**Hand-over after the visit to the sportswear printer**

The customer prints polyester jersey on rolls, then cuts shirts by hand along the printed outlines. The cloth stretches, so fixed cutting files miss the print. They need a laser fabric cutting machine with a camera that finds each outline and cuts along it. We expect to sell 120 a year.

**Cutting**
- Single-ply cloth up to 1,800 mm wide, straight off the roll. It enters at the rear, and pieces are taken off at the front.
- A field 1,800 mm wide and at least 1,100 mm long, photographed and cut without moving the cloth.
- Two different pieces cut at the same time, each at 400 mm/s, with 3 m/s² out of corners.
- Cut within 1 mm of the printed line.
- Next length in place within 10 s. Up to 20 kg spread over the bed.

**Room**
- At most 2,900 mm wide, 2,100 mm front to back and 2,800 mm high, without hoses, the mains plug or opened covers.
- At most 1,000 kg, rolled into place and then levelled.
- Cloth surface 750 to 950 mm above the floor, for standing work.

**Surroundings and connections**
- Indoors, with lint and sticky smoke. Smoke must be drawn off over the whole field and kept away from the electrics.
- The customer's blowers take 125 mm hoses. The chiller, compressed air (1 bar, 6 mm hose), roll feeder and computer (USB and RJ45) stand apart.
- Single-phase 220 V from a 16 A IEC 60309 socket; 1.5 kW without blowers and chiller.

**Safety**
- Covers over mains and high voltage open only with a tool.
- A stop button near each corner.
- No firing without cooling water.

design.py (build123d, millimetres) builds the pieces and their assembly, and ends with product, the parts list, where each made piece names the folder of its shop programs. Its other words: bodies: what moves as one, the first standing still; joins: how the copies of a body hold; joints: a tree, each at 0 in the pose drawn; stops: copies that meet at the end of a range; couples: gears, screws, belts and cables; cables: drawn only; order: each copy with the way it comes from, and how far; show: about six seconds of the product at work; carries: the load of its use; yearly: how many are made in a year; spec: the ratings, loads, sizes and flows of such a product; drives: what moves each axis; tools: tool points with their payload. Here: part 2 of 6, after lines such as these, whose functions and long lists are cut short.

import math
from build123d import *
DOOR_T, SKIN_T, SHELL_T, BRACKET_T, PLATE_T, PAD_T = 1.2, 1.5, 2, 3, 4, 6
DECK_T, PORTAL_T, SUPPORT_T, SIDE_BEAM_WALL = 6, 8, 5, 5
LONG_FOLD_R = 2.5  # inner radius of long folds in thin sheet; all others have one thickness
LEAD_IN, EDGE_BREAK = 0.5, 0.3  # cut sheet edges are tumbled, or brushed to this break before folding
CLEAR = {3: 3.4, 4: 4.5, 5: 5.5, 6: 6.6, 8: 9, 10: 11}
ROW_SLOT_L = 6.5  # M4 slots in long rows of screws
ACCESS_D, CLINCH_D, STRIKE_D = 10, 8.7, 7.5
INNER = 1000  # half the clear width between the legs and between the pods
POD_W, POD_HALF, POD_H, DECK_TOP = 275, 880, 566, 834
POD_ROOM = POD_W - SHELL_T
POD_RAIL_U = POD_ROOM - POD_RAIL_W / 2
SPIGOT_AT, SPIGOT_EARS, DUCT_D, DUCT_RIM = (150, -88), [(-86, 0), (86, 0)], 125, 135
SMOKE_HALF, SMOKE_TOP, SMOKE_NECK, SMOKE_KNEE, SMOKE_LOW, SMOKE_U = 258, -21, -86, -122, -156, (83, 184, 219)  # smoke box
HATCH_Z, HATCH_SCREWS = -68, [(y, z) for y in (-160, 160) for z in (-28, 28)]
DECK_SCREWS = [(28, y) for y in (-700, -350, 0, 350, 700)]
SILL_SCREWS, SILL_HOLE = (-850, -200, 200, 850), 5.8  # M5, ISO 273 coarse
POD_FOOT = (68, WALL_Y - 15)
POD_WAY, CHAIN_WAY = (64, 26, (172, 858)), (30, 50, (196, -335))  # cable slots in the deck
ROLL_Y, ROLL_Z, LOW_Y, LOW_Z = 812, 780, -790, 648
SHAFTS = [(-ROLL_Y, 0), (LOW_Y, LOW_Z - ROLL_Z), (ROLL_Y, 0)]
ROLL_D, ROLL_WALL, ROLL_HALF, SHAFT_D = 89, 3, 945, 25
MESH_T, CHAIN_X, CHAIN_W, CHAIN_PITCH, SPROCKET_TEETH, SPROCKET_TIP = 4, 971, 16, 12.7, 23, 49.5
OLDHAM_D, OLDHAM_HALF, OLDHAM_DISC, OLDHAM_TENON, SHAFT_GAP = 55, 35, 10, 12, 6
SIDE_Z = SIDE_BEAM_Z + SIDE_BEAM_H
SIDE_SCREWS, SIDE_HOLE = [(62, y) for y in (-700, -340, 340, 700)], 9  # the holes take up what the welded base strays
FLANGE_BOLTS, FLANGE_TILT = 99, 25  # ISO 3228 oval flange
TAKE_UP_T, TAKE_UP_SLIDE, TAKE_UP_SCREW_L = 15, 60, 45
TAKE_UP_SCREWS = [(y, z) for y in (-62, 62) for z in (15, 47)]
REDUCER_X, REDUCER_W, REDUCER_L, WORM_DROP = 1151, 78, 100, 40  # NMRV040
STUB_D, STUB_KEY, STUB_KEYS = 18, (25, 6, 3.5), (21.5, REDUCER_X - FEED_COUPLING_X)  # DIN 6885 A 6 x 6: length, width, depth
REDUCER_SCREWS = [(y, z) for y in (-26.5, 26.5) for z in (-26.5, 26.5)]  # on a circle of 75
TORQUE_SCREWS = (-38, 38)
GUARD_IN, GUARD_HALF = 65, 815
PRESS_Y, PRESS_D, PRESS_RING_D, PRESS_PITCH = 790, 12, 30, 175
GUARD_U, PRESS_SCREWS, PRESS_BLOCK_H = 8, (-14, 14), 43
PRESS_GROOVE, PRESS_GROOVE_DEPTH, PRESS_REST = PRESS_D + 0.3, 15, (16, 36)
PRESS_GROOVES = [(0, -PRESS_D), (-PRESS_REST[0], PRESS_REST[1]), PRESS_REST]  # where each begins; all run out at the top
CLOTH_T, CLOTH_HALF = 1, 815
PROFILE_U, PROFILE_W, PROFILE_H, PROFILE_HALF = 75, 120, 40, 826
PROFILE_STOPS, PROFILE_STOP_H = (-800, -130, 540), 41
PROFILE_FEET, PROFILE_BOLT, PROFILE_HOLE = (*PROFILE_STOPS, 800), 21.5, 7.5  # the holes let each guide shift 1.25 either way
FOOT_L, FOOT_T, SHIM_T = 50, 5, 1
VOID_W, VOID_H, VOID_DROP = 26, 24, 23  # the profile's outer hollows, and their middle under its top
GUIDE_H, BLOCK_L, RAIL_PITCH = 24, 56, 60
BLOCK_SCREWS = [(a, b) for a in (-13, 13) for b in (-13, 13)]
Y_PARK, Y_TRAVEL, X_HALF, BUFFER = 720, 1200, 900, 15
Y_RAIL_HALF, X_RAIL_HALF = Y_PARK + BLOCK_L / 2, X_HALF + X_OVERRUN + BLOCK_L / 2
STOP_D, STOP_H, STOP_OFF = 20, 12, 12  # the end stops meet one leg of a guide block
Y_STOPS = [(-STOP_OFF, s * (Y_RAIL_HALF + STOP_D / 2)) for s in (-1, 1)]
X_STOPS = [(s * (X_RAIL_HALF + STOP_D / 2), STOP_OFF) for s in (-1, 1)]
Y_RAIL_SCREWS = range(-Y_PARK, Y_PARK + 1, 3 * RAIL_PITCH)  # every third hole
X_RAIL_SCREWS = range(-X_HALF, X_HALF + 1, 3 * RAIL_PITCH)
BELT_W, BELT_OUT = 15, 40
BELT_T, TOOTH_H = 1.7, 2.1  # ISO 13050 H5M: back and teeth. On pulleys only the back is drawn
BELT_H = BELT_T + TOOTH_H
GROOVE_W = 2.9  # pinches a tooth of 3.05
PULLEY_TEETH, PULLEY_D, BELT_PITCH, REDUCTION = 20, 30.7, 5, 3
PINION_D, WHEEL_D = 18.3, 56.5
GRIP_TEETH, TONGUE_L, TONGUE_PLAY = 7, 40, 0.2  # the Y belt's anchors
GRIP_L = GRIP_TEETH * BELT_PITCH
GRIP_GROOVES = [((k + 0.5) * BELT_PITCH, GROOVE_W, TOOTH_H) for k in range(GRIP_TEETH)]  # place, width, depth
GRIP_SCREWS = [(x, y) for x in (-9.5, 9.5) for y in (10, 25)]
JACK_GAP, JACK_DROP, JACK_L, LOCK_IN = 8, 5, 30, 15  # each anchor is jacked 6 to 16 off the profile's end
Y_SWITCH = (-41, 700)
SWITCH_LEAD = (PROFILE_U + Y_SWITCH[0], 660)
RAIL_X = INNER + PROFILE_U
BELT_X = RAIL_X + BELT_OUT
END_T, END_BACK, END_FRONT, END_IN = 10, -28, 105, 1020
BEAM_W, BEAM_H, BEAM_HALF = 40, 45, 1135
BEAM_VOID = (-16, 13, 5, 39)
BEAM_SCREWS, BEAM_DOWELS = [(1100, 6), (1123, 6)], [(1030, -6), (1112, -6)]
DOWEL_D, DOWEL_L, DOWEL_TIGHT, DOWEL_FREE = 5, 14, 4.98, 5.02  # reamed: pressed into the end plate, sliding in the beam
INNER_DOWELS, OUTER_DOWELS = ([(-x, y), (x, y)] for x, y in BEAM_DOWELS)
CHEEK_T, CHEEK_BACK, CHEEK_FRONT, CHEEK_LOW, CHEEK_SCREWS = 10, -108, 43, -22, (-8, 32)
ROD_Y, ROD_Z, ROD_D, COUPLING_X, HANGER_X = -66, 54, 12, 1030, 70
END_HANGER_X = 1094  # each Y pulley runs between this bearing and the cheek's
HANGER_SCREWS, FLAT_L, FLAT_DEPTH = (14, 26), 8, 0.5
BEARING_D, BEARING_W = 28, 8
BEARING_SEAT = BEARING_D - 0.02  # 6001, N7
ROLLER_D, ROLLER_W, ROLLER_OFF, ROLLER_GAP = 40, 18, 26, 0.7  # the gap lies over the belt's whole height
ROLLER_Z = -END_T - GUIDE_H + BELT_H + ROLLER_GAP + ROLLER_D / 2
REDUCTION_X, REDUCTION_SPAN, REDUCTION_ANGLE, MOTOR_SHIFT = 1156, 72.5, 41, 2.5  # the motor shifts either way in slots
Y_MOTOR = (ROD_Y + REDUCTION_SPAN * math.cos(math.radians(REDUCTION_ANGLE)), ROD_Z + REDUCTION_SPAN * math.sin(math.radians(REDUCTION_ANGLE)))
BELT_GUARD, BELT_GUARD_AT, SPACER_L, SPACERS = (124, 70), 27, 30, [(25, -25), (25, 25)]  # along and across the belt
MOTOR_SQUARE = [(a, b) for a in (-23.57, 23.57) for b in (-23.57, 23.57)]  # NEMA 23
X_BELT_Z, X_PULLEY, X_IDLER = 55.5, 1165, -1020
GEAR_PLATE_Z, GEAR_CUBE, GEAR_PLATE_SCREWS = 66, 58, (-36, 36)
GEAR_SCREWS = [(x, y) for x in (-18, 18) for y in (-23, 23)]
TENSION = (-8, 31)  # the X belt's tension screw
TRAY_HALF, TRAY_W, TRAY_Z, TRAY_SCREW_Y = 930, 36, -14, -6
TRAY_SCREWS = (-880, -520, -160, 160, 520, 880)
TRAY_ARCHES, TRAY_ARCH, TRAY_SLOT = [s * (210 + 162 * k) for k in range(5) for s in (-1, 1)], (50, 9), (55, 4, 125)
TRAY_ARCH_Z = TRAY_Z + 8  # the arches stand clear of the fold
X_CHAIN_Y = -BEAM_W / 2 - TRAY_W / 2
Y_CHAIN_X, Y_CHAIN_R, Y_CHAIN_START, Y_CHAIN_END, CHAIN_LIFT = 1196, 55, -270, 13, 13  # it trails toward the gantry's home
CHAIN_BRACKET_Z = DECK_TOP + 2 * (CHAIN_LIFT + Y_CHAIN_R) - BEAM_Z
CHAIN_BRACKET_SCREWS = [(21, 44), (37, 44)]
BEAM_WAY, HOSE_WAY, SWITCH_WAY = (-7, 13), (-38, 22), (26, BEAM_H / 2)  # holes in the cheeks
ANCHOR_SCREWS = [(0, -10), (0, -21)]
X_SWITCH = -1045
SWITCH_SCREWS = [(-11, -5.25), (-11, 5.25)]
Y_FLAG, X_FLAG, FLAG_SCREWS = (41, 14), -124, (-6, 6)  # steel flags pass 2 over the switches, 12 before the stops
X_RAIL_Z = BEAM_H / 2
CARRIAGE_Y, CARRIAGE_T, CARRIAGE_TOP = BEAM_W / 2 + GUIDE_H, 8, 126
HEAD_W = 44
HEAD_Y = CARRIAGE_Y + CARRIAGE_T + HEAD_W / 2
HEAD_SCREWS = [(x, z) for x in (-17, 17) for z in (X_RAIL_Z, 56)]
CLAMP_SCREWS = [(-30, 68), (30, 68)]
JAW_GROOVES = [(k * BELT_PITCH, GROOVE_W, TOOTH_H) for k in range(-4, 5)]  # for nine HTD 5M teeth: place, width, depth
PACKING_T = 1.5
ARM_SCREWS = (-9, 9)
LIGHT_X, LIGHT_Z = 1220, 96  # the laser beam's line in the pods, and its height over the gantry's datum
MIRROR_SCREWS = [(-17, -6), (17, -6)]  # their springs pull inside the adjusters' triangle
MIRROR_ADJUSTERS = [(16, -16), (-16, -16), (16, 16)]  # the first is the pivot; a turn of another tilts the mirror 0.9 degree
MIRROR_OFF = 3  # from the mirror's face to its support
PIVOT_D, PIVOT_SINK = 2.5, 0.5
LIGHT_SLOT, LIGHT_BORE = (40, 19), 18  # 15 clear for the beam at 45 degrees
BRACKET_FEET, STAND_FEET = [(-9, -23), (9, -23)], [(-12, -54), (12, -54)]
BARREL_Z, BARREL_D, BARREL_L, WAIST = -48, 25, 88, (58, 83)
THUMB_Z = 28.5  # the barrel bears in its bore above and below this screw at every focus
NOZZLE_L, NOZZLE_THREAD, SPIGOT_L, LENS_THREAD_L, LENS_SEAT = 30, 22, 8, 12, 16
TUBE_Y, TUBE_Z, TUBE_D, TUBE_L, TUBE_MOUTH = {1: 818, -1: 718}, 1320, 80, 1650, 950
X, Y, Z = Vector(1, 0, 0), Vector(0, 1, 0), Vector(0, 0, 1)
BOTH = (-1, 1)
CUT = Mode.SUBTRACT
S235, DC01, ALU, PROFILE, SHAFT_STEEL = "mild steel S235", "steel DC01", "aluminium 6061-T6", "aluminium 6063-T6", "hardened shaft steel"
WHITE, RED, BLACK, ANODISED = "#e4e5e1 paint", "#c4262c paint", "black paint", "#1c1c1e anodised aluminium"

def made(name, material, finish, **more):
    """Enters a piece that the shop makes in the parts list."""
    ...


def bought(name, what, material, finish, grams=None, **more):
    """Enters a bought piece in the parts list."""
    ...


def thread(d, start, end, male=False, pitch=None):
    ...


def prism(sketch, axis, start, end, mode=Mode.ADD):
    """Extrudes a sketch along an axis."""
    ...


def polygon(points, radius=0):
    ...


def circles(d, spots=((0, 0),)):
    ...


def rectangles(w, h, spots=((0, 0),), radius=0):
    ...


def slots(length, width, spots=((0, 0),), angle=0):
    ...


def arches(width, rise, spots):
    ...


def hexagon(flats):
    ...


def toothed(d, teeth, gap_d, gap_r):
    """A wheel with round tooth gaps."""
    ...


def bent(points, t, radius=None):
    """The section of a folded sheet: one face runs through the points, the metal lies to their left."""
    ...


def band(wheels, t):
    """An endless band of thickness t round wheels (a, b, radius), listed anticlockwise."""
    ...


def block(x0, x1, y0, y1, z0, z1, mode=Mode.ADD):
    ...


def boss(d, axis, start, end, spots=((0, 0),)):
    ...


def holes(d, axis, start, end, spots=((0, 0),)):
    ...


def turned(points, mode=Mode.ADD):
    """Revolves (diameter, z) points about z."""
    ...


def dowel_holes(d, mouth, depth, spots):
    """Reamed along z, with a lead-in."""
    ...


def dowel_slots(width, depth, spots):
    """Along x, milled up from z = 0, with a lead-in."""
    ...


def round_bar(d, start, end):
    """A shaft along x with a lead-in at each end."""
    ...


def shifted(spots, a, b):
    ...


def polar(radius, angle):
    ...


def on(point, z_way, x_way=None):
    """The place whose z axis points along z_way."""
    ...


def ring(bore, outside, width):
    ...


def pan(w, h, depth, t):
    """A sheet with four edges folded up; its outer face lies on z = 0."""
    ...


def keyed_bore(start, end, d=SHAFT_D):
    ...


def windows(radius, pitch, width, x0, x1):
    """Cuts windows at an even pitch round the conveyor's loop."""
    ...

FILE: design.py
@bought("Edge chain", "chain-edge wire mesh conveyor belt 1926 wide", "steel", "blackened steel", 2400)
def make_edge_chain():
    with BuildPart() as chain:
        prism(band([(y, z, 40.6) for y, z in SHAFTS], 11.8), "x", -CHAIN_W / 2, CHAIN_W / 2)
        prism(band([(y, z, SPROCKET_TIP - 10) for y, z in SHAFTS], 10), "x", -3.9, 3.9, CUT)
        windows(SPROCKET_TIP + 1, 2 * CHAIN_PITCH, CHAIN_PITCH, -3.8, 3.8)
    return chain.part


@bought("Flange bearing", "oval flanged ball bearing unit FYTB 25, ISO 3228", "cast iron", "#6f8f86 paint", 480)
def make_flange_bearing():
    ears = [(s * FLANGE_BOLTS / 2, 0) for s in BOTH]
    with BuildPart() as housing:
        prism(polygon([(-55, -14), (0, -35), (55, -14), (55, 14), (0, 35), (-55, 14)]), "x", 0, 13)
        boss(31, "x", 0, 13, ears)
        boss(64, "x", 0, 27)
        holes(34.2, "x", 0, 27)
        holes(42.2, "x", 10.9, 21.1)
        holes(11.5, "x", 0, 13, ears)
    return housing.part


@bought("Flange bearing ring", "oval flanged ball bearing unit FYTB 25, ISO 3228", "bearing steel 100Cr6", "steel", 120, threads=[thread(6, (32, 0, 17), (32, 0, 12.5))])
def make_flange_bearing_ring():
    with BuildPart() as inner:
        boss(34, "x", 2, 37)
        boss(42, "x", 11, 21)
        holes(SHAFT_D, "x", 0, 37)
        holes(6, "z", 0, 17, [(32, 0)])
    return inner.part


@made("Take-up frame", S235, "zinc steel")
def make_take_up_frame():
    with BuildPart() as frame:
        prism(rectangles(146, 118, [(0, 3)], 5), "x", -TAKE_UP_T, 0)
        prism(rectangles(TAKE_UP_SLIDE + 0.4, 84, [(0, 4)], 1), "x", -TAKE_UP_T, 0, CUT)  # 8 down and 16 up: two links of chain
        holes(CLEAR[5], "x", -TAKE_UP_T, 0, TAKE_UP_SCREWS)
        holes(6, "z", 0, 62, [(-TAKE_UP_T / 2, 0)])
        holes(6, "y", -73, 0, [(-TAKE_UP_T / 2, 0)])  # for the lock screw
        holes(CLEAR[6], "y", -73, -43, [(-TAKE_UP_T / 2, 0)])
    return frame.part


@bought("Take-up bearing", "take-up ball bearing unit, bore 25, slide 60", "cast iron", "#6f8f86 paint", 260)
def make_take_up_bearing():
    with BuildPart() as housing:
        prism(rectangles(TAKE_UP_SLIDE, TAKE_UP_SLIDE, radius=4), "x", -TAKE_UP_T, 0)
        holes(34.2, "x", -TAKE_UP_T, 0)
        holes(40.2, "x", -11.1, -3.9)
        holes(6.2, "z", 27, 30, [(-TAKE_UP_T / 2, 0)])
    return housing.part


@bought("Take-up bearing ring", "take-up ball bearing unit, bore 25, slide 60", "bearing steel 100Cr6", "steel", 80,
        threads=[thread(6, (-20, 0, 17), (-20, 0, 12.5))])
def make_take_up_bearing_ring():
    with BuildPart() as inner:
        boss(34, "x", -25, -1)
        boss(40, "x", -11, -4)
        holes(SHAFT_D, "x", -25, 0)
        holes(6, "z", 0, 17, [(-20, 0)])
    return inner.part


@made("Reducer bracket", S235, BLACK)
def make_reducer_bracket():
    face, foot = REDUCER_W / 2, SIDE_Z + PLATE_T - ROLL_Z
    with BuildPart() as bracket:
        prism(bent([(face, 40), (face, foot), (face + 62, foot)], PLATE_T), "y", -50, 50)
        holes(OLDHAM_D + 3, "x", face, face + PLATE_T)
        holes(CLEAR[6], "x", face, face + PLATE_T, REDUCER_SCREWS)
        holes(SIDE_HOLE, "z", foot, foot + PLATE_T, [(REDUCER_X - INNER - SIDE_SCREWS[0][0], y) for y in TORQUE_SCREWS])
    return bracket.part


WORM_REDUCER = "worm reducer NMRV040, 15:1, hollow output 18, NEMA 34 input"
FEED_SQUARE = [(a, b) for a in (-34.8, 34.8) for b in (-34.8, 34.8)]  # NEMA 34
FEED_FACE, FEED_SIZE, FEED_L = 70, 86, 118


@bought("Worm reducer", WORM_REDUCER, "aluminium A380", "#5a7fb5 paint", 1700,
        threads=[*(thread(6, (REDUCER_W / 2, y, z), (REDUCER_W / 2 - 12, y, z)) for y, z in REDUCER_SCREWS),
                 *(thread(6, (x, FEED_FACE, z - WORM_DROP), (x, FEED_FACE - 12, z - WORM_DROP)) for x, z in FEED_SQUARE)])
def make_worm_reducer():
    half, worm = REDUCER_W / 2, [(0, -WORM_DROP)]
    with BuildPart() as case:
        prism(rectangles(REDUCER_L, 121.5, [(0, -10.75)], 10), "x", -half, half)
        boss(56, "y", 40, FEED_FACE, worm)
        prism(rectangles(86, 86, worm, 6), "y", FEED_FACE - 12, FEED_FACE)
        holes(35.2, "x", -half, half)
        holes(58.4, "x", -10.1, 10.1)
        holes(22.2, "y", -35.1, FEED_FACE, worm)
        holes(73, "y", FEED_FACE - 2, FEED_FACE, worm)
        holes(6, "x", half - 12, half, REDUCER_SCREWS)
        holes(6, "y", FEED_FACE - 12, FEED_FACE, shifted(FEED_SQUARE, 0, -WORM_DROP))
    return case.part


@bought("Worm wheel", WORM_REDUCER, "phosphor bronze", "steel", 450)
def make_worm_wheel():
    with BuildPart() as wheel:
        boss(35, "x", -REDUCER_W / 2, REDUCER_W / 2)
        boss(57.6, "x", -10, 10)
        keyed_bore(-REDUCER_W / 2, REDUCER_W / 2, STUB_D)
    return wheel.part


def flatted_bore(d, start, end):
    """The socket for a motor shaft with a flat."""
    with BuildSketch() as socket:
        Circle(d / 2)
        with Locations((d - 0.5, 0)):
            Rectangle(d, d, mode=CUT)
    prism(socket.sketch, "z", start, end, CUT)


@bought("Worm", WORM_REDUCER, "case-hardening steel 16MnCr5", "steel", 250)
def make_worm():
    with BuildPart() as worm:
        boss(22, "z", 4, FEED_FACE + 35)
        flatted_bore(14, 4, 32)
    return worm.part


SOCKET_D, SOCKET_L, SOCKET_IN, PLUG_H, PLUG_ARM = 16, 8, 14, 19, 25


def motor_socket(size, length):
    return [thread(SOCKET_D, (size / 2 + SOCKET_L, 0, SOCKET_IN - length), (size / 2, 0, SOCKET_IN - length), True, 0.75)]


@bought("Motor plug", "keyed angled plug M16 x 0.75 with coupling ring, 4 power contacts of 7 A and 6 signal contacts", "zinc", "zinc steel", 30,
        threads=[thread(SOCKET_D, (0, 0, 2), (0, 0, SOCKET_L), pitch=0.75)])
def make_motor_plug():
    with BuildPart() as plug:
        boss(20, "z", 2, PLUG_H + 8)
        boss(13, "x", 0, PLUG_ARM, [(0, PLUG_H)])
        holes(SOCKET_D, "z", 0, SOCKET_L)
    return plug.part


def stepper(size, length, pilot, square, screw, shaft):
    """A stepper's case: the flange on z = 0, the shaft's way out toward +z, the socket toward +x."""
    with BuildPart() as case:
        prism(rectangles(size, size, radius=4), "z", -length, 0)
        prism(rectangles(2 * screw + 4, 2 * screw + 4, [(1.04 * a, 1.04 * b) for a, b in square]), "z", -length, -screw - 1, CUT)
        boss(pilot, "z", 0, 1.6)
        boss(SOCKET_D, "x", size / 2, size / 2 + SOCKET_L, [(0, SOCKET_IN - length)])
        holes(screw + 1, "z", -length, 0, square)
        holes(shaft + 0.1, "z", 5 - length, 2)
        holes(0.6 * size + 0.4, "z", 14.9 - length, -14.9)
    return case.part


def rotor(size, length, shaft, out):
    with BuildPart() as part:
        boss(shaft, "z", 6 - length, out)
        boss(0.6 * size, "z", 15 - length, -15)
        block(shaft / 2 - 0.5, shaft, -shaft, shaft, 4, out, CUT)
    return part.part


@bought("Feed motor", "stepper motor NEMA 34, 8.5 N m, 48 V 6 A", "steel", BLACK, 2900, threads=motor_socket(FEED_SIZE, FEED_L))
def make_feed_motor():
    return stepper(FEED_SIZE, FEED_L, 73, FEED_SQUARE, 6, 14)


@bought("Feed rotor", "stepper motor NEMA 34, 8.5 N m, 48 V 6 A", "steel", "steel", 900)
def make_feed_rotor():
    return rotor(FEED_SIZE, FEED_L, 14, 32)


@made("Press bar", "stainless steel 304", "stainless steel")
def make_press_bar():
    with BuildPart() as bar:
        round_bar(PRESS_D, 0.5 - INNER, INNER - 0.5)
    return bar.part


@bought("Press ring", "silicone pinch ring 12 x 30 x 50", "silicone", "#d9586a rubber")
def make_press_ring():
    return ring(PRESS_D - 0.3, PRESS_RING_D, 50)


@made("Press bar block", "acetal (POM)", "white plastic")
def make_press_bar_block():
    """The bar rides up and down in the middle groove, and is laid in a notch beside it for threading"""
    top = PRESS_BLOCK_H + PRESS_D
    with BuildPart() as part:
        prism(rectangles(52, PRESS_BLOCK_H, [(0, PRESS_BLOCK_H / 2)], 2), "x", -PRESS_GROOVE_DEPTH, 13.5)
        for y, z in PRESS_GROOVES:
            prism(slots(top - z + PRESS_GROOVE, PRESS_GROOVE, [(y, (top + z) / 2)], 90), "x", -PRESS_GROOVE_DEPTH, 0, CUT)
        holes(CLEAR[4], "z", 0, PRESS_BLOCK_H, [(GUARD_U, y) for y in PRESS_SCREWS])
    return part.part


@bought("Cloth", "printed polyester jersey, 1630 wide", "fabric", "#7c2d28 fabric", 450, prop=True)
def make_cloth():
    r = ROLL_D / 2 + MESH_T
    hem = [(-CLOTH_HALF, -270), (-780, -270), (-775, -255), (-480, -240), (-150, -230), (-125, -350), (-95, -350), (-90, -220), (75, -240),
           (80, -305), (230, -305),
           (235, -335), (268, -335), (270, -230), (440, -210), (445, -320), (480, -350), (525, -348), (535, -220), (685, -230), (710, -370), (775,
                                   -385), (CLOTH_HALF, -190)]
    with BuildPart() as cloth:
        prism(band([(0, 0, r), (0, -450, r), (2 * ROLL_Y, -450, r), (2 * ROLL_Y, 0, r)], CLOTH_T), "x", -CLOTH_HALF, CLOTH_HALF)
        block(-INNER, INNER, 0, 2 * INNER, -600, 0, CUT)
        prism(polygon([*hem, (CLOTH_HALF, -600), (-CLOTH_HALF, -600)]), "y", -2 * r, 0, CUT)
    return cloth.part


@made("Smoke box", DC01, BLACK)
def make_smoke_box():
    """Welded tight over the suction port, it keeps the smoke from everything else in the belly"""
    wall = SMOKE_U[2]
    with BuildPart() as box:
        prism(bent([(wall, SMOKE_KNEE), (wall, SMOKE_TOP), (PLATE_T, SMOKE_TOP)], SKIN_T), "y", -SMOKE_HALF, SMOKE_HALF)
        prism(rectangles(290, 56, [(0, HATCH_Z)], 8), "x", wall - SKIN_T, wall, CUT)
        holes(3.2, "x", wall - SKIN_T, wall, shifted(HATCH_SCREWS, 0, HATCH_Z))
    return box.part


def smoke_floor(lap):
    inner, heel, wall = SMOKE_U
    return [(PLATE_T, SMOKE_NECK), (inner, SMOKE_NECK), (inner, SMOKE_LOW), (heel - lap, SMOKE_LOW), (wall - lap, SMOKE_KNEE)]


@made("Smoke box floor", DC01, BLACK)
def make_smoke_box_floor():
    with BuildPart() as floor:
        prism(bent([*smoke_floor(SKIN_T), (SMOKE_U[2] - SKIN_T, SMOKE_KNEE + 15)], SKIN_T), "y", -SMOKE_HALF, SMOKE_HALF)
    return floor.part


def smoke_box_end(outlet):
    with BuildPart() as end:
        prism(polygon([*smoke_floor(0), (SMOKE_U[2], SMOKE_TOP), (PLATE_T, SMOKE_TOP)]), "y", -SKIN_T / 2, SKIN_T / 2)
        if outlet:
            holes(DUCT_D + 0.4, "y", -SKIN_T, SKIN_T, [SPIGOT_AT])
    return end.part


@made("Smoke box end", DC01, BLACK)
def make_smoke_box_end():
    return smoke_box_end(False)


@made("Smoke box outlet", DC01, BLACK)
def make_smoke_box_outlet():
    return smoke_box_end(True)


@made("Smoke box hatch", DC01, BLACK)
def make_smoke_box_hatch():
    """Comes off for clearing lint"""
    with BuildPart() as hatch:
        prism(rectangles(340, 80, radius=4), "x", 0, SKIN_T)
        holes(4.8, "x", 0, SKIN_T, HATCH_SCREWS)
    return hatch.part


@bought("Smoke pipe", "galvanised duct pipe 125 x 0.6 with a rolled rim", "steel", "zinc steel")
def make_smoke_pipe():
    """Runs from the smoke box to the spigot, which clamps its rim on the rear rib"""
    bore, end = DUCT_D - 1.2, SMOKE_HALF - 10 - POD_HALF
    with BuildPart() as pipe:
        turned([(bore, 0), (DUCT_RIM, 0), (DUCT_RIM, -SHELL_T), (DUCT_D, -SHELL_T), (DUCT_D, end), (bore, end)])
    return pipe.part


@bought("Duct spigot", "flanged duct spigot 125", "steel", "zinc steel")
def make_duct_spigot():
    """Takes the hose to a blower of 1.1 kW, which stands apart on its own supply"""
    neck = DUCT_D - 1
    with BuildPart() as spigot:
        prism(slots(196, 40), "z", 0, 2)
        turned([(0, 0), (146, 0), (146, 2), (neck, 2), (neck, 38), (neck + 3, 41), (neck, 44), (neck, 50), (0, 50)])
        holes(neck - 2, "z", 0, 50)
        holes(CLEAR[4], "z", 0, 2, SPIGOT_EARS)
    return spigot.part


# Decks and Y rails

def guard_screws():
    return [(GUARD_U, y) for y in (*PROFILE_STOPS, *(PRESS_Y + k for k in PRESS_SCREWS))]


def deck(side):
    with BuildPart() as plate:
        block(0, POD_ROOM - 0.5, -POD_HALF, POD_HALF, -DECK_T, 0)
        holes(CLEAR[6], "z", -DECK_T, 0, [*DECK_SCREWS, SWITCH_LEAD])
        holes(4, "z", -DECK_T, 0, [(u, side * y) for u, y in guard_screws()])
        holes(4, "z", -DECK_T, 0, shifted(ANCHOR_SCREWS, Y_CHAIN_X - INNER, Y_CHAIN_START))
        holes(5, "z", -DECK_T, 0, [(PROFILE_U + s * PROFILE_BOLT, side * y) for y in PROFILE_FEET for s in BOTH])
        holes(5, "z", -DECK_T, 0, [(POD_RAIL_U, y) for y in SILL_SCREWS])
        holes(5, "z", -DECK_T, 0, [(LIGHT_X - INNER + x, side * (TUBE_Y[side] + y)) for x, y in STAND_FEET])
        holes(6, "z", -DECK_T, 0, [(POD_FOOT[0], s * POD_FOOT[1]) for s in BOTH])
        for (w, h, (u, y)), way in ((POD_WAY, side), (CHAIN_WAY, 1)):
            prism(rectangles(w, h, [(u, way * y)], 6), "z", -DECK_T, 0, CUT)
        if side < 0:
            prism(rectangles(REDUCER_W + 6, REDUCER_L + 6, [(REDUCER_X - INNER, ROLL_Y)], 3), "z", -DECK_T, 0, CUT)  # the reducer's top
    return plate.part


@made("Right deck", S235, WHITE)
def make_right_deck():
    return deck(1)


@made("Left deck", S235, WHITE)
def make_left_deck():
    return deck(-1)


@made("Chain guard", DC01, WHITE)
def make_chain_guard():
    with BuildPart() as guard:
        prism(polygon([(-GUARD_IN, -GUARD_HALF), (13.5, -GUARD_HALF), (13.5, GUARD_HALF), (-GUARD_IN, GUARD_HALF)], 3), "z", -SHELL_T / 2, SHELL_T / 2)
        prism(slots(ROW_SLOT_L, CLEAR[4], guard_screws(), 90), "z", -SHELL_T, SHELL_T, CUT)
        holes(ACCESS_D, "z", -SHELL_T, SHELL_T, [(-TAKE_UP_T / 2, LOW_Y)])  # for a key to the take-up's jack screw
    return guard.part


def profile_pad(t):
    with BuildPart() as pad:
        prism(rectangles(PROFILE_W, FOOT_L, radius=3), "z", 0, t)
        holes(CLEAR[5], "z", 0, t, [(s * PROFILE_BOLT, 0) for s in BOTH])
    return pad.part


@made("Profile foot", S235, BLACK)
def make_profile_foot():
    return profile_pad(FOOT_T)


@bought("Shim pack", "laminated shim 120 x 50, peels in leaves of 0.05", "stainless steel 304", "stainless steel")
def make_shim_pack():
    """Peeled or doubled at each foot until both guides lie level"""
    return profile_pad(SHIM_T)


@made("Profile stop", ALU, "aluminium")
def make_profile_stop():
    """Pushed against the profile once the guides are parallel, it keeps their place."""
    with BuildPart() as stop:
        prism(rectangles(14, 25), "z", 0, PROFILE_STOP_H)
        holes(CLEAR[6], "z", 0, PROFILE_STOP_H)
    return stop.part


def y_profile_section():
    with BuildSketch() as section:
        RectangleRounded(PROFILE_W, PROFILE_H, 2)
        with GridLocations(PROFILE_W, 18, 2, 2):
            Rectangle(4, 5, mode=CUT)
        with Locations((0, PROFILE_H / 2 - VOID_DROP)), GridLocations(2 * BELT_OUT, 1, 2, 1):
            Rectangle(VOID_W, VOID_H, mode=CUT)
        with Locations((0, -1.5)):
            Rectangle(32, 27, mode=CUT)
    return section.sketch


def y_profile(side):
    with BuildPart() as profile:
        prism(y_profile_section(), "y", -PROFILE_HALF, PROFILE_HALF)
        holes(PROFILE_HOLE, "z", -PROFILE_H, PROFILE_H, [(s * PROFILE_BOLT, side * y) for y in PROFILE_FEET for s in BOTH])
        holes(4, "z", 0, PROFILE_H, [(0, y) for y in Y_RAIL_SCREWS])
        holes(6, "z", 0, PROFILE_H, Y_STOPS)
        holes(5, "x", BELT_OUT, PROFILE_W, [(s * (PROFILE_HALF - LOCK_IN), 0) for s in BOTH])
        holes(3, "z", 0, PROFILE_H, [(Y_SWITCH[0] + b, Y_SWITCH[1] + a) for a, b in SWITCH_SCREWS])
        holes(6.6, "z", -PROFILE_H, PROFILE_H, [(Y_SWITCH[0], SWITCH_LEAD[1])])
    return profile.part


@made("Right Y profile", PROFILE, "aluminium")
def make_right_y_profile():
    return y_profile(1)


@made("Left Y profile", PROFILE, "aluminium")
def make_left_y_profile():
    return y_profile(-1)


def rail_section(play=0):
    half = [(7.5 + play, 0), (7.5 + play, 4.5 + play), (5.5 + play, 6 + play), (5.5 + play, 8 - play), (7.5 + play, 9.5 - play), (7.5 + play, 12.5 + play)]
    return polygon([*half, *((-y, z) for y, z in half[::-1])])


def guide_rail(travel, half):
    """EGR15: 15 x 12.5, M4 at 60."""
    spots = [(x, 0) for x in range(-travel, travel + 1, RAIL_PITCH)]
    with BuildPart() as rail:
        prism(rail_section(), "x", -half, half)
        holes(CLEAR[4], "z", 0, 13, spots)
        holes(7.5, "z", 7.2, 13, spots)
    return rail.part


def guide_block():
    """EGH15CA: 24 high, 34 wide, M4 at 26 x 26, a wiper at each end."""
    with BuildPart() as part:
        block(-20, 20, -17, 17, 4.5, GUIDE_H)
        block(-BLOCK_L / 2, BLOCK_L / 2, -16.5, 16.5, 4.5, GUIDE_H - 1)
        prism(rail_section(0.05), "x", -BLOCK_L, BLOCK_L, CUT)
        holes(4, "z", GUIDE_H - 7, GUIDE_H, BLOCK_SCREWS)
    return part.part


BLOCK_THREADS = [thread(4, (a, b, GUIDE_H), (a, b, GUIDE_H - 7)) for a, b in BLOCK_SCREWS]


@bought("Y rail", "linear guide EGH15CA, two blocks, rail 1496", "bearing steel 100Cr6", "steel")
def make_y_rail():
    return guide_rail(Y_PARK, Y_RAIL_HALF)


@bought("Y block", "linear guide EGH15CA, two blocks, rail 1496", "bearing steel 100Cr6", "steel", 150, threads=BLOCK_THREADS)
def make_y_block():
    return guide_block()


@bought("X rail", "linear guide EGH15CA, rail 1886", "bearing steel 100Cr6", "steel")
def make_x_rail():
    return guide_rail(X_HALF, X_RAIL_HALF)


@bought("X block", "linear guide EGH15CA, rail 1886", "bearing steel 100Cr6", "steel", 150, threads=BLOCK_THREADS)
def make_x_block():
    return guide_block()


@bought("Buffer", "rubber buffer 15 x 15 with M4 stud", "rubber", "black rubber", 6, threads=[thread(4, (0, 0, 0), (0, 0, -8), True)])
def make_buffer():
    with BuildPart() as buffer:
        boss(BUFFER, "z", 0, BUFFER)
        boss(4, "z", -8, 0)
    return buffer.part


@bought("End stop", "rubber stop bush 20 x 12, bonded to a steel sleeve for M6", "rubber", "black rubber", 8)
def make_end_stop():
    return ring(6.2, STOP_D, STOP_H)


@made("Home flag", S235, "zinc steel")
def make_home_flag():
    with BuildPart() as flag:
        prism(rectangles(24, 20, radius=2), "z", 0, PLATE_T)
        holes(4, "z", 0, PLATE_T, [(x, 0) for x in FLAG_SCREWS])
    return flag.part


@bought("Home switch", "inductive proximity sensor SN04-N, 4 mm on steel, 24 V", "ABS", "#e9a820 plastic", 30)
def make_home_switch():
    with BuildPart() as switch:
        block(-17, 17, -9, 9, 0, 10)
        block(-5, 17, -9, 9, 0, 18)
        holes(CLEAR[3], "z", 0, 10, SWITCH_SCREWS)
    return switch.part


Y_BELT = "open timing belt HTD 5M, 15 wide, glass cord"


@bought("Y belt", Y_BELT, "rubber CR", "black rubber")
def make_y_belt():
    """Lies teeth down on the profile."""
    start = PROFILE_HALF + JACK_GAP
    with BuildPart() as belt:
        prism(rectangles(BELT_W, 2 * (start + GRIP_L)), "z", TOOTH_H, BELT_H)
        prism(rectangles(BELT_W, 2 * (start - 1)), "z", 0, TOOTH_H)
        prism(rectangles(BELT_W, GROOVE_W, [(0, s * (start + y)) for y, _, _ in GRIP_GROOVES for s in BOTH]), "z", 0, TOOTH_H)
    return belt.part


def omega(out):
    """What a face of the Y belt encloses on its way under one roller, over the pulley and under the other."""
    r, span = PULLEY_D / 2 + out, (PULLEY_D + ROLLER_D) / 2 + BELT_T
    drop, foot = ROLLER_Z - ROD_Z, BELT_H - END_T - GUIDE_H - ROD_Z
    angle = math.degrees(math.atan2(drop, ROLLER_OFF) + math.acos(span / math.hypot(drop, ROLLER_OFF)))
    half = [polar(r, angle), *shifted([polar(r - span, angle)], ROLLER_OFF, drop), (ROLLER_OFF, drop), (ROLLER_OFF, foot)]
    with BuildSketch() as sketch:
        with BuildLine():
            Polyline(*half, *((-y, z) for y, z in half[::-1]))
            ThreePointArc(half[0], (0, r), polar(r, 180 - angle))
        make_face()
        with Locations((-ROLLER_OFF, drop), (ROLLER_OFF, drop)):
            Circle(span - r, mode=CUT)
    return sketch.sketch


@bought("Y belt loop", Y_BELT, "rubber CR", "black rubber")
def make_y_belt_loop():
    """The stretch of the Y belt that rises 200 degrees round a gantry's pulley."""
    with BuildPart() as loop:
        prism(omega(BELT_T), "x", -BELT_W / 2, BELT_W / 2)
        prism(omega(0), "x", -BELT_W, BELT_W, CUT)
    return loop.part


def belt_anchor(grooves=()):
    half, top, low = VOID_W / 2 - TONGUE_PLAY, VOID_H / 2 - VOID_DROP - TONGUE_PLAY, TONGUE_PLAY - VOID_H / 2 - VOID_DROP
    with BuildPart() as anchor:
        prism(polygon([(-TONGUE_L, low), (GRIP_L, low), (GRIP_L, TOOTH_H), (0, TOOTH_H), (0, top), (-TONGUE_L, top)]), "x", -half, half)
        fillet(anchor.edges().filter_by(Axis.X).sort_by_distance((0, 0, top))[0], 5.5)
        chamfer(anchor.edges().filter_by(Axis.X).group_by(Axis.Y)[0], 2 * LEAD_IN)
        for y, width, depth in grooves:
            block(-half, half, y - width / 2, y + width / 2, TOOTH_H - depth, TOOTH_H, CUT)
        holes(3, "z", -12, TOOTH_H, GRIP_SCREWS)
        holes(5, "y", -TONGUE_L, GRIP_L, [(0, -JACK_DROP)])
        holes(CLEAR[5], "y", JACK_L / 2, GRIP_L, [(0, -JACK_DROP)])
    return anchor.part


@made("Y belt anchor", ALU, "aluminium")
def make_y_belt_anchor():
    """Grips seven teeth. Its tongue slides in the profile; a jack screw draws the belt to 200 N, and a set screw locks the tongue"""
    return belt_anchor(GRIP_GROOVES)


@made("Y belt clamp", S235, "zinc steel")
def make_y_belt_clamp():
    with BuildPart() as clamp:
        prism(rectangles(30, GRIP_L, [(0, GRIP_L / 2)], 2), "z", 0, BRACKET_T)
        holes(CLEAR[3], "z", 0, BRACKET_T, GRIP_SCREWS)
    return clamp.part


@bought("Chain anchor", "end bracket of cable chain 18 x 20", "PA6", "black plastic", 8)
def make_chain_anchor():
    with BuildPart() as anchor:
        block(-13, 13, -28, 10, 0, 2)
        for s in BOTH:
            prism(polygon([(-28, 0), (10, 0), (10, 22), (-6, 22), (-28, 8)]), "x", s * 10, s * 13)
        holes(CLEAR[4], "z", 0, 2, ANCHOR_SCREWS)
    return anchor.part


# Gantry

def beam_section():
    y0, y1, z0, z1 = BEAM_VOID
    with BuildSketch() as section:
        with Locations((0, BEAM_H / 2)):
            RectangleRounded(BEAM_W, BEAM_H, 2)
        with Locations(((y0 + y1) / 2, (z0 + z1) / 2)):
            Rectangle(y1 - y0, z1 - z0, mode=CUT)
    return section.sketch

@made("Gantry beam", PROFILE, "#d2c3a2 anodised aluminium")
def make_gantry_beam():
    with BuildPart() as beam:
        prism(beam_section(), "x", -BEAM_HALF, BEAM_HALF)
        holes(CLEAR[5], "z", 0, BEAM_H, [(s * x, y) for x, y in BEAM_SCREWS for s in BOTH])
        holes(ACCESS_D, "z", X_RAIL_Z, BEAM_H, [(s * x, y) for x, y in BEAM_SCREWS for s in BOTH])
        holes(4, "y", 0, BEAM_W, [(x, X_RAIL_Z) for x in X_RAIL_SCREWS])
        holes(6, "y", 0, BEAM_W, [(x, X_RAIL_Z - down) for x, down in X_STOPS])
        holes(3, "y", 0, BEAM_W, shifted(SWITCH_SCREWS, X_SWITCH, X_RAIL_Z))
        holes(4, "z", 0, X_RAIL_Z, [(x, TRAY_SCREW_Y) for x in TRAY_SCREWS])
        holes(4, "y", -BEAM_W, 0, [(s * x, z) for x in (HANGER_X, END_HANGER_X) for z in HANGER_SCREWS for s in BOTH])
        dowel_holes(DOWEL_FREE, 0, X_RAIL_Z, OUTER_DOWELS)
        dowel_slots(DOWEL_FREE, X_RAIL_Z, INNER_DOWELS)
        holes(14, "z", X_RAIL_Z, BEAM_H, [(X_IDLER, 0)])  # the idler's axle shifts in it
    return beam.part


def mirror_bracket_place(way):
    """The gantry's mirror, for light that comes from the side +y (1) or -y (-1)."""
    return Pos(-LIGHT_X, HEAD_Y, LIGHT_Z) * Rot(0, 0, 90 + 45 * way)


def end_plate(side):
    """Its origin lies over the guide block. The left one reaches out to the mirror."""
    inner, outer, tip, neck = END_IN - RAIL_X, BEAM_HALF - RAIL_X, LIGHT_X + 20 - RAIL_X, CHEEK_FRONT + 4
    arm = [(outer, neck), (tip, neck), (tip, END_FRONT)] if side < 0 else [(outer, neck), (15, END_FRONT)]
    back = [(inner, END_BACK), (18, END_BACK), (28, 2 - BEAM_W / 2), (outer, 2 - BEAM_W / 2)]  # makes room for a belt roller
    with BuildPart() as plate:
        prism(polygon([(side * x, y) for x, y in [*back, *arm, (-15, END_FRONT), (inner, 25)]], 3.5), "z", -END_T, 0)
        holes(CLEAR[4], "z", -END_T, 0, BLOCK_SCREWS)
        holes(7.5, "z", -4.5, 0, BLOCK_SCREWS)
        holes(5, "z", -END_T, 0, [(side * (x - RAIL_X), y) for x, y in BEAM_SCREWS])
        dowel_holes(DOWEL_TIGHT, 0, -END_T, [(side * (x - RAIL_X), y) for x, y in BEAM_DOWELS])
        holes(5, "x", side * (outer - 15), side * outer, [(y, -END_T / 2) for y in CHEEK_SCREWS])
        holes(4, "y", END_FRONT - 12, END_FRONT, [(0, -END_T / 2)])
        if side < 0:
            feet = [(mirror_bracket_place(way) * Pos(x, y)).position for way in BOTH for x, y in BRACKET_FEET]
            holes(4, "z", -END_T, 0, [(p.X + RAIL_X, p.Y) for p in feet])
            for d, depth in ((CLEAR[4], END_T), (7.5, 4.5)):
                holes(d, "z", -depth, 0, [(Y_FLAG[0], Y_FLAG[1] + y) for y in FLAG_SCREWS])
    return plate.part


@made("Long end plate", ALU, ANODISED)
def make_long_end_plate():
    return end_plate(-1)


@made("Short end plate", ALU, ANODISED)
def make_short_end_plate():
    return end_plate(1)


@bought("Dowel", f"ISO2338 {DOWEL_D}x{DOWEL_L}", "steel", "steel")
def make_dowel():
    tip = DOWEL_D - 2 * LEAD_IN
    with BuildPart() as pin:
        turned([(0, 0), (tip, 0), (DOWEL_D, LEAD_IN), (DOWEL_D, DOWEL_L - LEAD_IN), (tip, DOWEL_L), (0, DOWEL_L)])
    return pin.part


def bearing_seat(mouth, way):
    """The cross shaft's bearing goes in at x = mouth and stops on a shoulder"""
    r = BEARING_SEAT / 2
    section = polygon([(0, 0), (0, r + EDGE_BREAK), (way * EDGE_BREAK, r), (way * BEARING_W, r), (way * BEARING_W, 11.5), (way * 20, 11.5), (way * 20, 0)])
    revolve(Pos(mouth, ROD_Y, ROD_Z) * section, Axis((0, ROD_Y, ROD_Z), X), mode=CUT)


MOTOR_SLOTS = [(38.2, [Y_MOTOR]), (CLEAR[4], shifted(MOTOR_SQUARE, *Y_MOTOR))]  # for the pilot and the screws: width, places
BELT_GUARD_SEAT = on((-CHEEK_T - SPACER_L - SKIN_T, ROD_Y, ROD_Z), X, (0, Y_MOTOR[0] - ROD_Y, Y_MOTOR[1] - ROD_Z)) * Pos(BELT_GUARD_AT, 0)


def cheek(side, top):
    """Its inner face lies on x = 0."""
    far = side * CHEEK_T
    with BuildPart() as plate:
        prism(polygon([(CHEEK_BACK, CHEEK_LOW), (CHEEK_FRONT, CHEEK_LOW), *top, (ROD_Y - 22, ROD_Z + 22), (CHEEK_BACK, 0)], 3.5), "x", 0, far)
        bearing_seat(0, side)
        holes(8, "x", 0, far, [(ROD_Y + s * ROLLER_OFF, ROLLER_Z) for s in BOTH])
        holes(CLEAR[5], "x", 0, far, [(y, -END_T / 2) for y in CHEEK_SCREWS])
        holes(17, "x", 0, far, [BEAM_WAY])
        holes(11, "x", 0, far, [HOSE_WAY])
        if side < 0:
            for width, spots in MOTOR_SLOTS:
                prism(slots(width + 2 * MOTOR_SHIFT, width, spots, REDUCTION_ANGLE), "x", 0, far, CUT)
            holes(4, "x", 0, far, [*CHAIN_BRACKET_SCREWS, *(tuple((BELT_GUARD_SEAT * Pos(*spot)).position)[1:] for spot in SPACERS)])
            holes(CLEAR[5], "x", 0, far, [TENSION])
            holes(11, "x", 0, far, [SWITCH_WAY])
        else:
            holes(5, "z", GEAR_PLATE_Z - 15, GEAR_PLATE_Z, [(far / 2, y) for y in GEAR_PLATE_SCREWS])
    return plate.part


@made("Motor cheek", ALU, ANODISED)
def make_motor_cheek():
    return cheek(-1, [(CHEEK_FRONT, 60), (22, 135), (-44, 135)])


@made("Chain bracket", S235, BLACK)
def make_chain_bracket():
    """Stands out from the motor cheek and carries the moving end of the Y cable chain"""
    top, reach = CHAIN_BRACKET_Z + BRACKET_T, BEAM_HALF - Y_CHAIN_X
    with BuildPart() as bracket:
        prism(bent([(-CHEEK_T, top - 23), (-CHEEK_T, top), (reach - 13, top)], BRACKET_T), "y", Y_CHAIN_END + 2, CHEEK_FRONT)
        holes(CLEAR[4], "x", -CHEEK_T - BRACKET_T, -CHEEK_T, CHAIN_BRACKET_SCREWS)
        holes(CLEAR[4], "z", CHAIN_BRACKET_Z, top, [(reach, Y_CHAIN_END - y) for _, y in ANCHOR_SCREWS])
    return bracket.part


@made("Gearbox cheek", ALU, ANODISED)
def make_gearbox_cheek():
    z = GEAR_PLATE_Z
    return cheek(1, [(CHEEK_FRONT, z), (29, z), (29, 42), (-29, 42), (-29, z), (-48, z), (-48, ROD_Z + 22)])


@made("Gearbox plate", ALU, ANODISED)
def make_gearbox_plate():
    with BuildPart() as plate:
        prism(rectangles(2 * (X_PULLEY - BEAM_HALF), 2 * CHEEK_FRONT, radius=3), "z", 0, PAD_T)
        holes(26, "z", 0, PAD_T)
        holes(CLEAR[4], "z", 0, PAD_T, GEAR_SCREWS)
        holes(CLEAR[5], "z", 0, PAD_T, [(BEAM_HALF + CHEEK_T / 2 - X_PULLEY, y) for y in GEAR_PLATE_SCREWS])
    return plate.part


@made("Shaft hanger", ALU, ANODISED)
def make_shaft_hanger():
    face = -BEAM_W / 2
    with BuildPart() as hanger:
        prism(polygon([(face, 8), (face, ROD_Z), (ROD_Y + 14, ROD_Z + 19), (ROD_Y - 19, ROD_Z + 19), (ROD_Y - 19, ROD_Z - 19), (face - 8, ROD_Z - 19),
                       (face - 8, 8)], 3.5), "x", -6, 6)
        bearing_seat(6, -1)
        holes(CLEAR[4], "y", face - 8, face, [(0, z) for z in HANGER_SCREWS])
    return hanger.part


@bought("Bearing outer ring", "BEARING 6001", "bearing steel 100Cr6", "steel")
def make_bearing_outer_ring():
    return ring(17.6, BEARING_D, BEARING_W)


@bought("Bearing inner ring", "BEARING 6001", "bearing steel 100Cr6", "steel")
def make_bearing_inner_ring():
    return ring(ROD_D, 17.1, BEARING_W)


@made("Cross shaft", SHAFT_STEEL, "steel")
def make_cross_shaft():
    with BuildPart() as shaft:
        round_bar(ROD_D, 1 - COUPLING_X, COUPLING_X - 1)
    return shaft.part


def stub_shaft(end, flats):
    """Its origin lies in the coupling's middle."""
    with BuildPart() as shaft:
        round_bar(ROD_D, 1, end - COUPLING_X)
        prism(rectangles(FLAT_L, 2 * ROD_D, [(x - COUPLING_X, 0) for x in flats]), "z", ROD_D / 2 - FLAT_DEPTH, ROD_D, CUT)
    return shaft.part


PULLEY_SCREW, WHEEL_SCREW = 14, 12  # the set screws, from the belt's middle
LONG_FLATS, SHORT_FLATS = (BELT_X + PULLEY_SCREW, REDUCTION_X + WHEEL_SCREW), (BELT_X + PULLEY_SCREW,)


@made("Long stub shaft", SHAFT_STEEL, "steel")
def make_long_stub_shaft():
    return stub_shaft(REDUCTION_X + 17, LONG_FLATS)


@made("Short stub shaft", SHAFT_STEEL, "steel")
def make_short_stub_shaft():
    return stub_shaft(BEAM_HALF + 9, SHORT_FLATS)


@bought("Coupling", "rigid clamp coupling 12 x 12, 26 x 32, with its screws", "aluminium", "aluminium", 40)
def make_coupling():
    with BuildPart() as coupling:
        boss(26, "x", -16, 16)
        holes(ROD_D, "x", -16, 16)
        block(-16, 16, -13, 0, -0.6, 0.6, CUT)
        holes(6, "z", 4, 13, [(-8, -9.5), (8, -9.5)])
        boss(3, "z", -4, 4, [(-8, -9.5), (8, -9.5)])
        boss(5.5, "z", 4, 7, [(-8, -9.5), (8, -9.5)])
    return coupling.part


def timing_pulley(d, teeth, gap, belt, bore, hub, screw_at):
    """The belt's middle lies on z = 0, the hub toward +z, its set screw toward +x."""
    half = belt / 2 + 0.5
    with BuildPart() as pulley:
        prism(toothed(d, teeth, gap, d / 2 - gap / 6), "z", -half, half)
        for s in BOTH:
            boss(d + 5, "z", s * half, s * (half + 1))
        boss(hub, "z", half, screw_at + 4)
        boss(bore + 4, "z", half, screw_at + 6)
        holes(bore, "z", -belt, 2 * screw_at)
        holes(4, "x", 0, hub, [(0, screw_at)])
    return pulley.part


@bought("Belt pulley", "timing pulley HTD 5M, 20 teeth, bore 12", "aluminium", "aluminium", threads=[thread(4, (12, 0, PULLEY_SCREW), (6, 0, PULLEY_SCREW))])
def make_belt_pulley():
    return timing_pulley(PULLEY_D, PULLEY_TEETH, 3.1, BELT_W, ROD_D, 24, PULLEY_SCREW)


@bought("Large pulley", "timing pulley HTD 3M, 60 teeth, bore 12", "aluminium", "aluminium", threads=[thread(4, (12, 0, WHEEL_SCREW), (6, 0, WHEEL_SCREW))])
def make_large_pulley():
    return timing_pulley(WHEEL_D, REDUCTION * PULLEY_TEETH, 1.8, BELT_W, ROD_D, 24, WHEEL_SCREW)


@bought("Small pulley", "timing pulley HTD 3M, 20 teeth, bore 8", "aluminium", "aluminium", threads=[thread(4, (10, 0, WHEEL_SCREW), (4, 0, WHEEL_SCREW))])
def make_small_pulley():
    return timing_pulley(PINION_D, PULLEY_TEETH, 1.8, BELT_W, 8, 20, WHEEL_SCREW)


@bought("Reduction belt", "timing belt HTD 270-3M, 15 wide", "rubber CR", "black rubber")
def make_reduction_belt():
    """Drawn to 100 N a strand by shifting the motor"""
    with BuildPart() as belt:
        prism(band([(0, 0, WHEEL_D / 2), (Y_MOTOR[0] - ROD_Y, Y_MOTOR[1] - ROD_Z, PINION_D / 2)], 1.2), "x", -BELT_W / 2, BELT_W / 2)
    return belt.part


@made("Belt guard", "aluminium 5052-H32", ANODISED)
def make_belt_guard():
    """Keeps fingers out of the reduction belt while the mirrors are set through the pod's doors"""
    with BuildPart() as guard:
        pan(*BELT_GUARD, SPACER_L - 4, SKIN_T)
        holes(CLEAR[4], "z", 0, SKIN_T, SPACERS)
    return guard.part


@bought("Spacer", "spacer sleeve 4.3 x 8 x 30", "aluminium", "aluminium")
def make_spacer():
    return ring(4.3, 8, SPACER_L)


BELT_ROLLER = "smooth belt idler 40 x 18 on two sealed ball bearings, stud M8"


@bought("Belt roller", BELT_ROLLER, "aluminium", "aluminium")
def make_belt_roller():
    with BuildPart() as roller:
        boss(ROLLER_D, "z", -ROLLER_W / 2, ROLLER_W / 2)
        holes(12.2, "z", -ROLLER_W, ROLLER_W)
        holes(17.2, "z", -6.1, 6.1)
    return roller.part


STUD_FOOT = BELT_X - BEAM_HALF


@bought("Roller stud", BELT_ROLLER, "steel", "steel", threads=[thread(8, (0, 0, STUD_FOOT), (0, 0, STUD_FOOT - CHEEK_T), True)])
def make_roller_stud():
    tip, neck = STUD_FOOT - CHEEK_T, ROLLER_W / 2 + 1
    with BuildPart() as stud:
        turned([(0, tip), (7, tip), (8, tip + LEAD_IN), (8, STUD_FOOT), (16, STUD_FOOT), (16, -neck), (12, -neck), (12, -6), (17, -6), (17, 6), (12, 6),
                (12, neck), (0, neck)])
        prism(hexagon(6), "z", neck - 5, neck, CUT)
    return stud.part


AXIS_MOTOR = "closed-loop stepper motor NEMA 23, 2 N m, 48 V 4 A, 1000-line encoder"
MOTOR_SIZE, MOTOR_L = 57, 76


@bought("Axis motor", AXIS_MOTOR, "steel", BLACK, 850, threads=motor_socket(MOTOR_SIZE, MOTOR_L))
def make_axis_motor():
    return stepper(MOTOR_SIZE, MOTOR_L, 38.1, MOTOR_SQUARE, 4, 8)


@bought("Axis rotor", AXIS_MOTOR, "steel", "steel", 280)
def make_axis_rotor():
    return rotor(MOTOR_SIZE, MOTOR_L, 8, 32)


@bought("Encoder", AXIS_MOTOR, "ABS", "white plastic", 50)
def make_encoder():
    with BuildPart() as cap:
        turned([(0, 0), (52, 0), (52, 9), (46, 13), (18, 13), (18, 12), (0, 12)])
    return cap.part


GEARBOX = "right-angle gearbox 3:1, NEMA 23 input, output 12"
GEAR_FACE = 40


@bought("Gearbox", GEARBOX, "aluminium", BLACK, 480,
        threads=[*(thread(4, (x, y, -GEAR_CUBE / 2), (x, y, 8 - GEAR_CUBE / 2)) for x, y in GEAR_SCREWS),
                 *(thread(4, (-GEAR_FACE, y, z), (9 - GEAR_FACE, y, z)) for y, z in MOTOR_SQUARE)])
def make_gearbox():
    half = GEAR_CUBE / 2
    with BuildPart() as case:
        prism(rectangles(GEAR_CUBE, GEAR_CUBE, radius=2), "x", -GEAR_FACE, half)
        boss(25.9, "z", -half - 2, 0)
        holes(12.1, "z", -half - 2, 20.1)
        holes(44.4, "z", -16.1, -7.9)
        holes(15.4, "x", -GEAR_FACE, -6.9)
        holes(38.1, "x", -GEAR_FACE, 2 - GEAR_FACE)
        holes(4, "z", -half, 8 - half, GEAR_SCREWS)
        holes(4, "x", -GEAR_FACE, 9 - GEAR_FACE, MOTOR_SQUARE)
    return case.part


@bought("Gearbox output", GEARBOX, "steel", "steel", 160)
def make_gearbox_output():
    with BuildPart() as shaft:
        boss(12, "z", -66, 20)
        boss(44, "z", -16, -8)
        block(5.5, 12, -6, 6, -66, -50, CUT)
    return shaft.part


@bought("Gearbox input", GEARBOX, "steel", "steel", 30)
def make_gearbox_input():
    with BuildPart() as pinion:
        boss(15, "z", 4, GEAR_FACE - 7)
        flatted_bore(8, 4, 32)
    return pinion.part


@bought("X belt", "timing belt HTD 5M, 15 wide, 3.8 high, 4470 long, steel cord", "TPU", "white rubber")
def make_x_belt():
    with BuildPart() as belt:
        prism(band([(X_IDLER, 0, PULLEY_D / 2), (X_PULLEY, 0, PULLEY_D / 2)], BELT_T), "z", -BELT_W / 2, BELT_W / 2)
    return belt.part


IDLER = "idler pulley HTD 5M, 20 teeth, on two sealed ball bearings"


@bought("Idler pulley", IDLER, "aluminium", "aluminium")
def make_idler_pulley():
    with BuildPart() as pulley:
        prism(toothed(PULLEY_D, PULLEY_TEETH, 3.1, PULLEY_D / 2 - 0.5), "z", -8, 8)
        for s in BOTH:
            boss(PULLEY_D + 5, "z", s * 8, s * 9)
        holes(12.2, "z", -9, 9)
        holes(17.2, "z", -6.1, 6.1)
    return pulley.part


@bought("Idler sleeve", IDLER, "steel", "steel")
def make_idler_sleeve():
    foot = BEAM_H - X_BELT_Z
    with BuildPart() as sleeve:
        turned([(8.2, foot), (24, foot), (24, foot + 1), (12, foot + 1), (12, -6), (17, -6), (17, 6), (12, 6), (12, 10), (8.2, 10)])
    return sleeve.part


@made("Tension block", ALU, "aluminium")
def make_tension_block():
    """Slides inside the beam and carries the idler's axle"""
    with BuildPart() as part:
        prism(rectangles(28, 16, [(-1.5, TENSION[1])], 1), "x", -50, 12)
        holes(8, "z", 0, BEAM_H)
        holes(5, "x", -50, -28, [TENSION])
    return part.part


@made("Chain tray", "aluminium 5052-H32", WHITE)
def make_chain_tray():
    with BuildPart() as tray:
        prism(bent([(-TRAY_W, TRAY_Z + 20), (-TRAY_W, TRAY_Z), (0, TRAY_Z), (0, -SKIN_T), (24, -SKIN_T)], SKIN_T, LONG_FOLD_R), "x", -TRAY_HALF, TRAY_HALF)
        prism(slots(ROW_SLOT_L, CLEAR[4], [(x, TRAY_SCREW_Y + BEAM_W / 2) for x in TRAY_SCREWS]), "z", -SKIN_T, 0, CUT)
        holes(CLEAR[4], "z", TRAY_Z, 0, [(s * a, -TRAY_W / 2) for _, a in ANCHOR_SCREWS for s in BOTH])
        prism(arches(*TRAY_ARCH, [(x, TRAY_ARCH_Z) for x in TRAY_ARCHES]), "y", -TRAY_W, SKIN_T - TRAY_W, CUT)
        prism(slots(*TRAY_SLOT[:2], [(TRAY_SLOT[2], TRAY_ARCH_Z + TRAY_SLOT[1])]), "y", -TRAY_W, SKIN_T - TRAY_W, CUT)
    return tray.part


# Cutting head

@made("Carriage plate", ALU, ANODISED)
def make_carriage_plate():
    finger = [(-38, X_RAIL_Z + 9), (X_FLAG - 14, X_RAIL_Z + 7), (X_FLAG - 14, X_RAIL_Z - 7), (-38, X_RAIL_Z - 9)]  # carries the home flag
    with BuildPart() as plate:
        prism(polygon([(-22, 1), (22, 1), (38, 45), (38, 76), (18, 86), (18, CARRIAGE_TOP), (-18, CARRIAGE_TOP), (-18, 86), (-38, 76), *finger], 3.5),
              "y", 0, CARRIAGE_T)
        holes(CLEAR[4], "y", 0, CARRIAGE_T, [*shifted(BLOCK_SCREWS, 0, X_RAIL_Z), *CLAMP_SCREWS, *((X_FLAG + x, X_RAIL_Z) for x in FLAG_SCREWS)])
        holes(7.5, "y", CARRIAGE_T - 4.2, CARRIAGE_T, shifted(BLOCK_SCREWS, 0, X_RAIL_Z))
        holes(4, "y", 0, CARRIAGE_T, HEAD_SCREWS)
        holes(4, "z", CARRIAGE_TOP - 13, CARRIAGE_TOP, [(x, CARRIAGE_T / 2) for x in ARM_SCREWS])
    return plate.part


def belt_grip(start, end, screw_d, grooves=()):
    with BuildPart() as part:
        prism(rectangles(72, 26, [(0, X_BELT_Z + 5)], 2), "y", start, end)
        holes(screw_d, "y", start, end, CLAMP_SCREWS)
        for x, width, depth in grooves:
            block(x - width / 2, x + width / 2, end - depth, end, 0, CARRIAGE_TOP, CUT)
    return part.part


@made("Belt block", ALU, ANODISED)
def make_belt_block():
    return belt_grip(PULLEY_D / 2 + PACKING_T, CARRIAGE_Y, CLEAR[4])


@made("Belt jaw", ALU, ANODISED)
def make_belt_jaw():
    return belt_grip(PULLEY_D / 2 - 8, PULLEY_D / 2, 4, JAW_GROOVES)


@made("Belt packing", "aluminium 5052-H32", ANODISED)
def make_belt_packing():
    """Thinner than the belt's back, so that the jaw squeezes the belt and stays square"""
    with BuildPart() as packing:
        prism(rectangles(72, 10, [(0, X_BELT_Z + 13)], 2), "y", 0, PACKING_T)
        holes(CLEAR[4], "y", 0, PACKING_T, CLAMP_SCREWS)
    return packing.part


@made("Chain arm", "aluminium 5052-H32", ANODISED)
def make_chain_arm():
    root, tip = CARRIAGE_Y + CARRIAGE_T + 3, X_CHAIN_Y - 14
    with BuildPart() as arm:
        prism(polygon([(-18, root), (-28, tip), (28, tip), (18, root)], 3), "z", 0, PLATE_T)
        holes(CLEAR[4], "z", 0, PLATE_T, [(x, CARRIAGE_Y + CARRIAGE_T / 2) for x in ARM_SCREWS])
        holes(CLEAR[4], "z", 0, PLATE_T, [(s * a, X_CHAIN_Y) for _, a in ANCHOR_SCREWS for s in BOTH])
    return arm.part


HEAD_MIRROR = on((0, 0, LIGHT_Z), X + Z, Y)


def mirror_seat(seat, depth):
    """Threads for a holder's two spring screws, and the hole that its pivot stands in."""
    face = seat * Pos(0, 0, -MIRROR_OFF)
    extrude(face * circles(3, MIRROR_SCREWS), amount=-depth, mode=CUT)
    extrude(face * circles(PIVOT_D, MIRROR_ADJUSTERS[:1]), amount=-SUPPORT_T, mode=CUT)


@made("Head block", ALU, ANODISED)
def make_head_block():
    half, slope = HEAD_W / 2, LIGHT_Z - MIRROR_OFF * math.sqrt(2)
    with BuildPart() as head:
        prism(polygon([(-half, 1), (half, 1), (half, slope - half), (4 - half, slope + half - 4), (-half, slope + half - 4)]), "y", -half, half)
        turned([(0, 1), (BARREL_D + 2 * LEAD_IN, 1), (BARREL_D, 1 + LEAD_IN), (BARREL_D, 58), (BARREL_D - 0.5, 58), (0, 65.35)],
               CUT)  # reamed H7, with the drill's point
        holes(LIGHT_BORE, "z", 0, LIGHT_Z + half)
        holes(LIGHT_BORE, "x", -half, half, [(0, LIGHT_Z)])
        holes(CLEAR[4], "y", -half, half, HEAD_SCREWS)
        holes(5, "y", 0, half, [(0, THUMB_Z)])
        mirror_seat(HEAD_MIRROR, 10)
    return head.part


BARREL_OUTSIDE = [(BARREL_D - 1, 0), (BARREL_D - 0.05, 0.5), (BARREL_D - 0.05, BARREL_L - 0.5), (BARREL_D - 1, BARREL_L)]
WAIST_D, BARREL_BORE, LENS_POCKET, THREAD_RELIEF = 23, 17, 20.2, 22.4


@made("Lens barrel", ALU, ANODISED, threads=[thread(NOZZLE_THREAD, (0, 0, 0), (0, 0, LENS_THREAD_L), pitch=1)])
def make_lens_barrel():
    with BuildPart() as barrel:
        turned([(BARREL_BORE, 0), *BARREL_OUTSIDE, (BARREL_BORE, BARREL_L)])
        turned([(WAIST_D, WAIST[0]), (BARREL_D, WAIST[0]), (BARREL_D, WAIST[1]), (WAIST_D, WAIST[1])], CUT)
        holes(LENS_POCKET, "z", 0, LENS_SEAT)
        holes(NOZZLE_THREAD, "z", 0, LENS_THREAD_L)
        holes(THREAD_RELIEF, "z", LENS_THREAD_L, LENS_THREAD_L + 2)
    return barrel.part


NOZZLE_TIP, NOZZLE_CONE, NOZZLE_NECK = 6, 16, 20.4
NOZZLE_BORES = [(15, -13), (7, -27), (2.5, -NOZZLE_L)]  # the mouth is short, so that the whole cone of light passes it
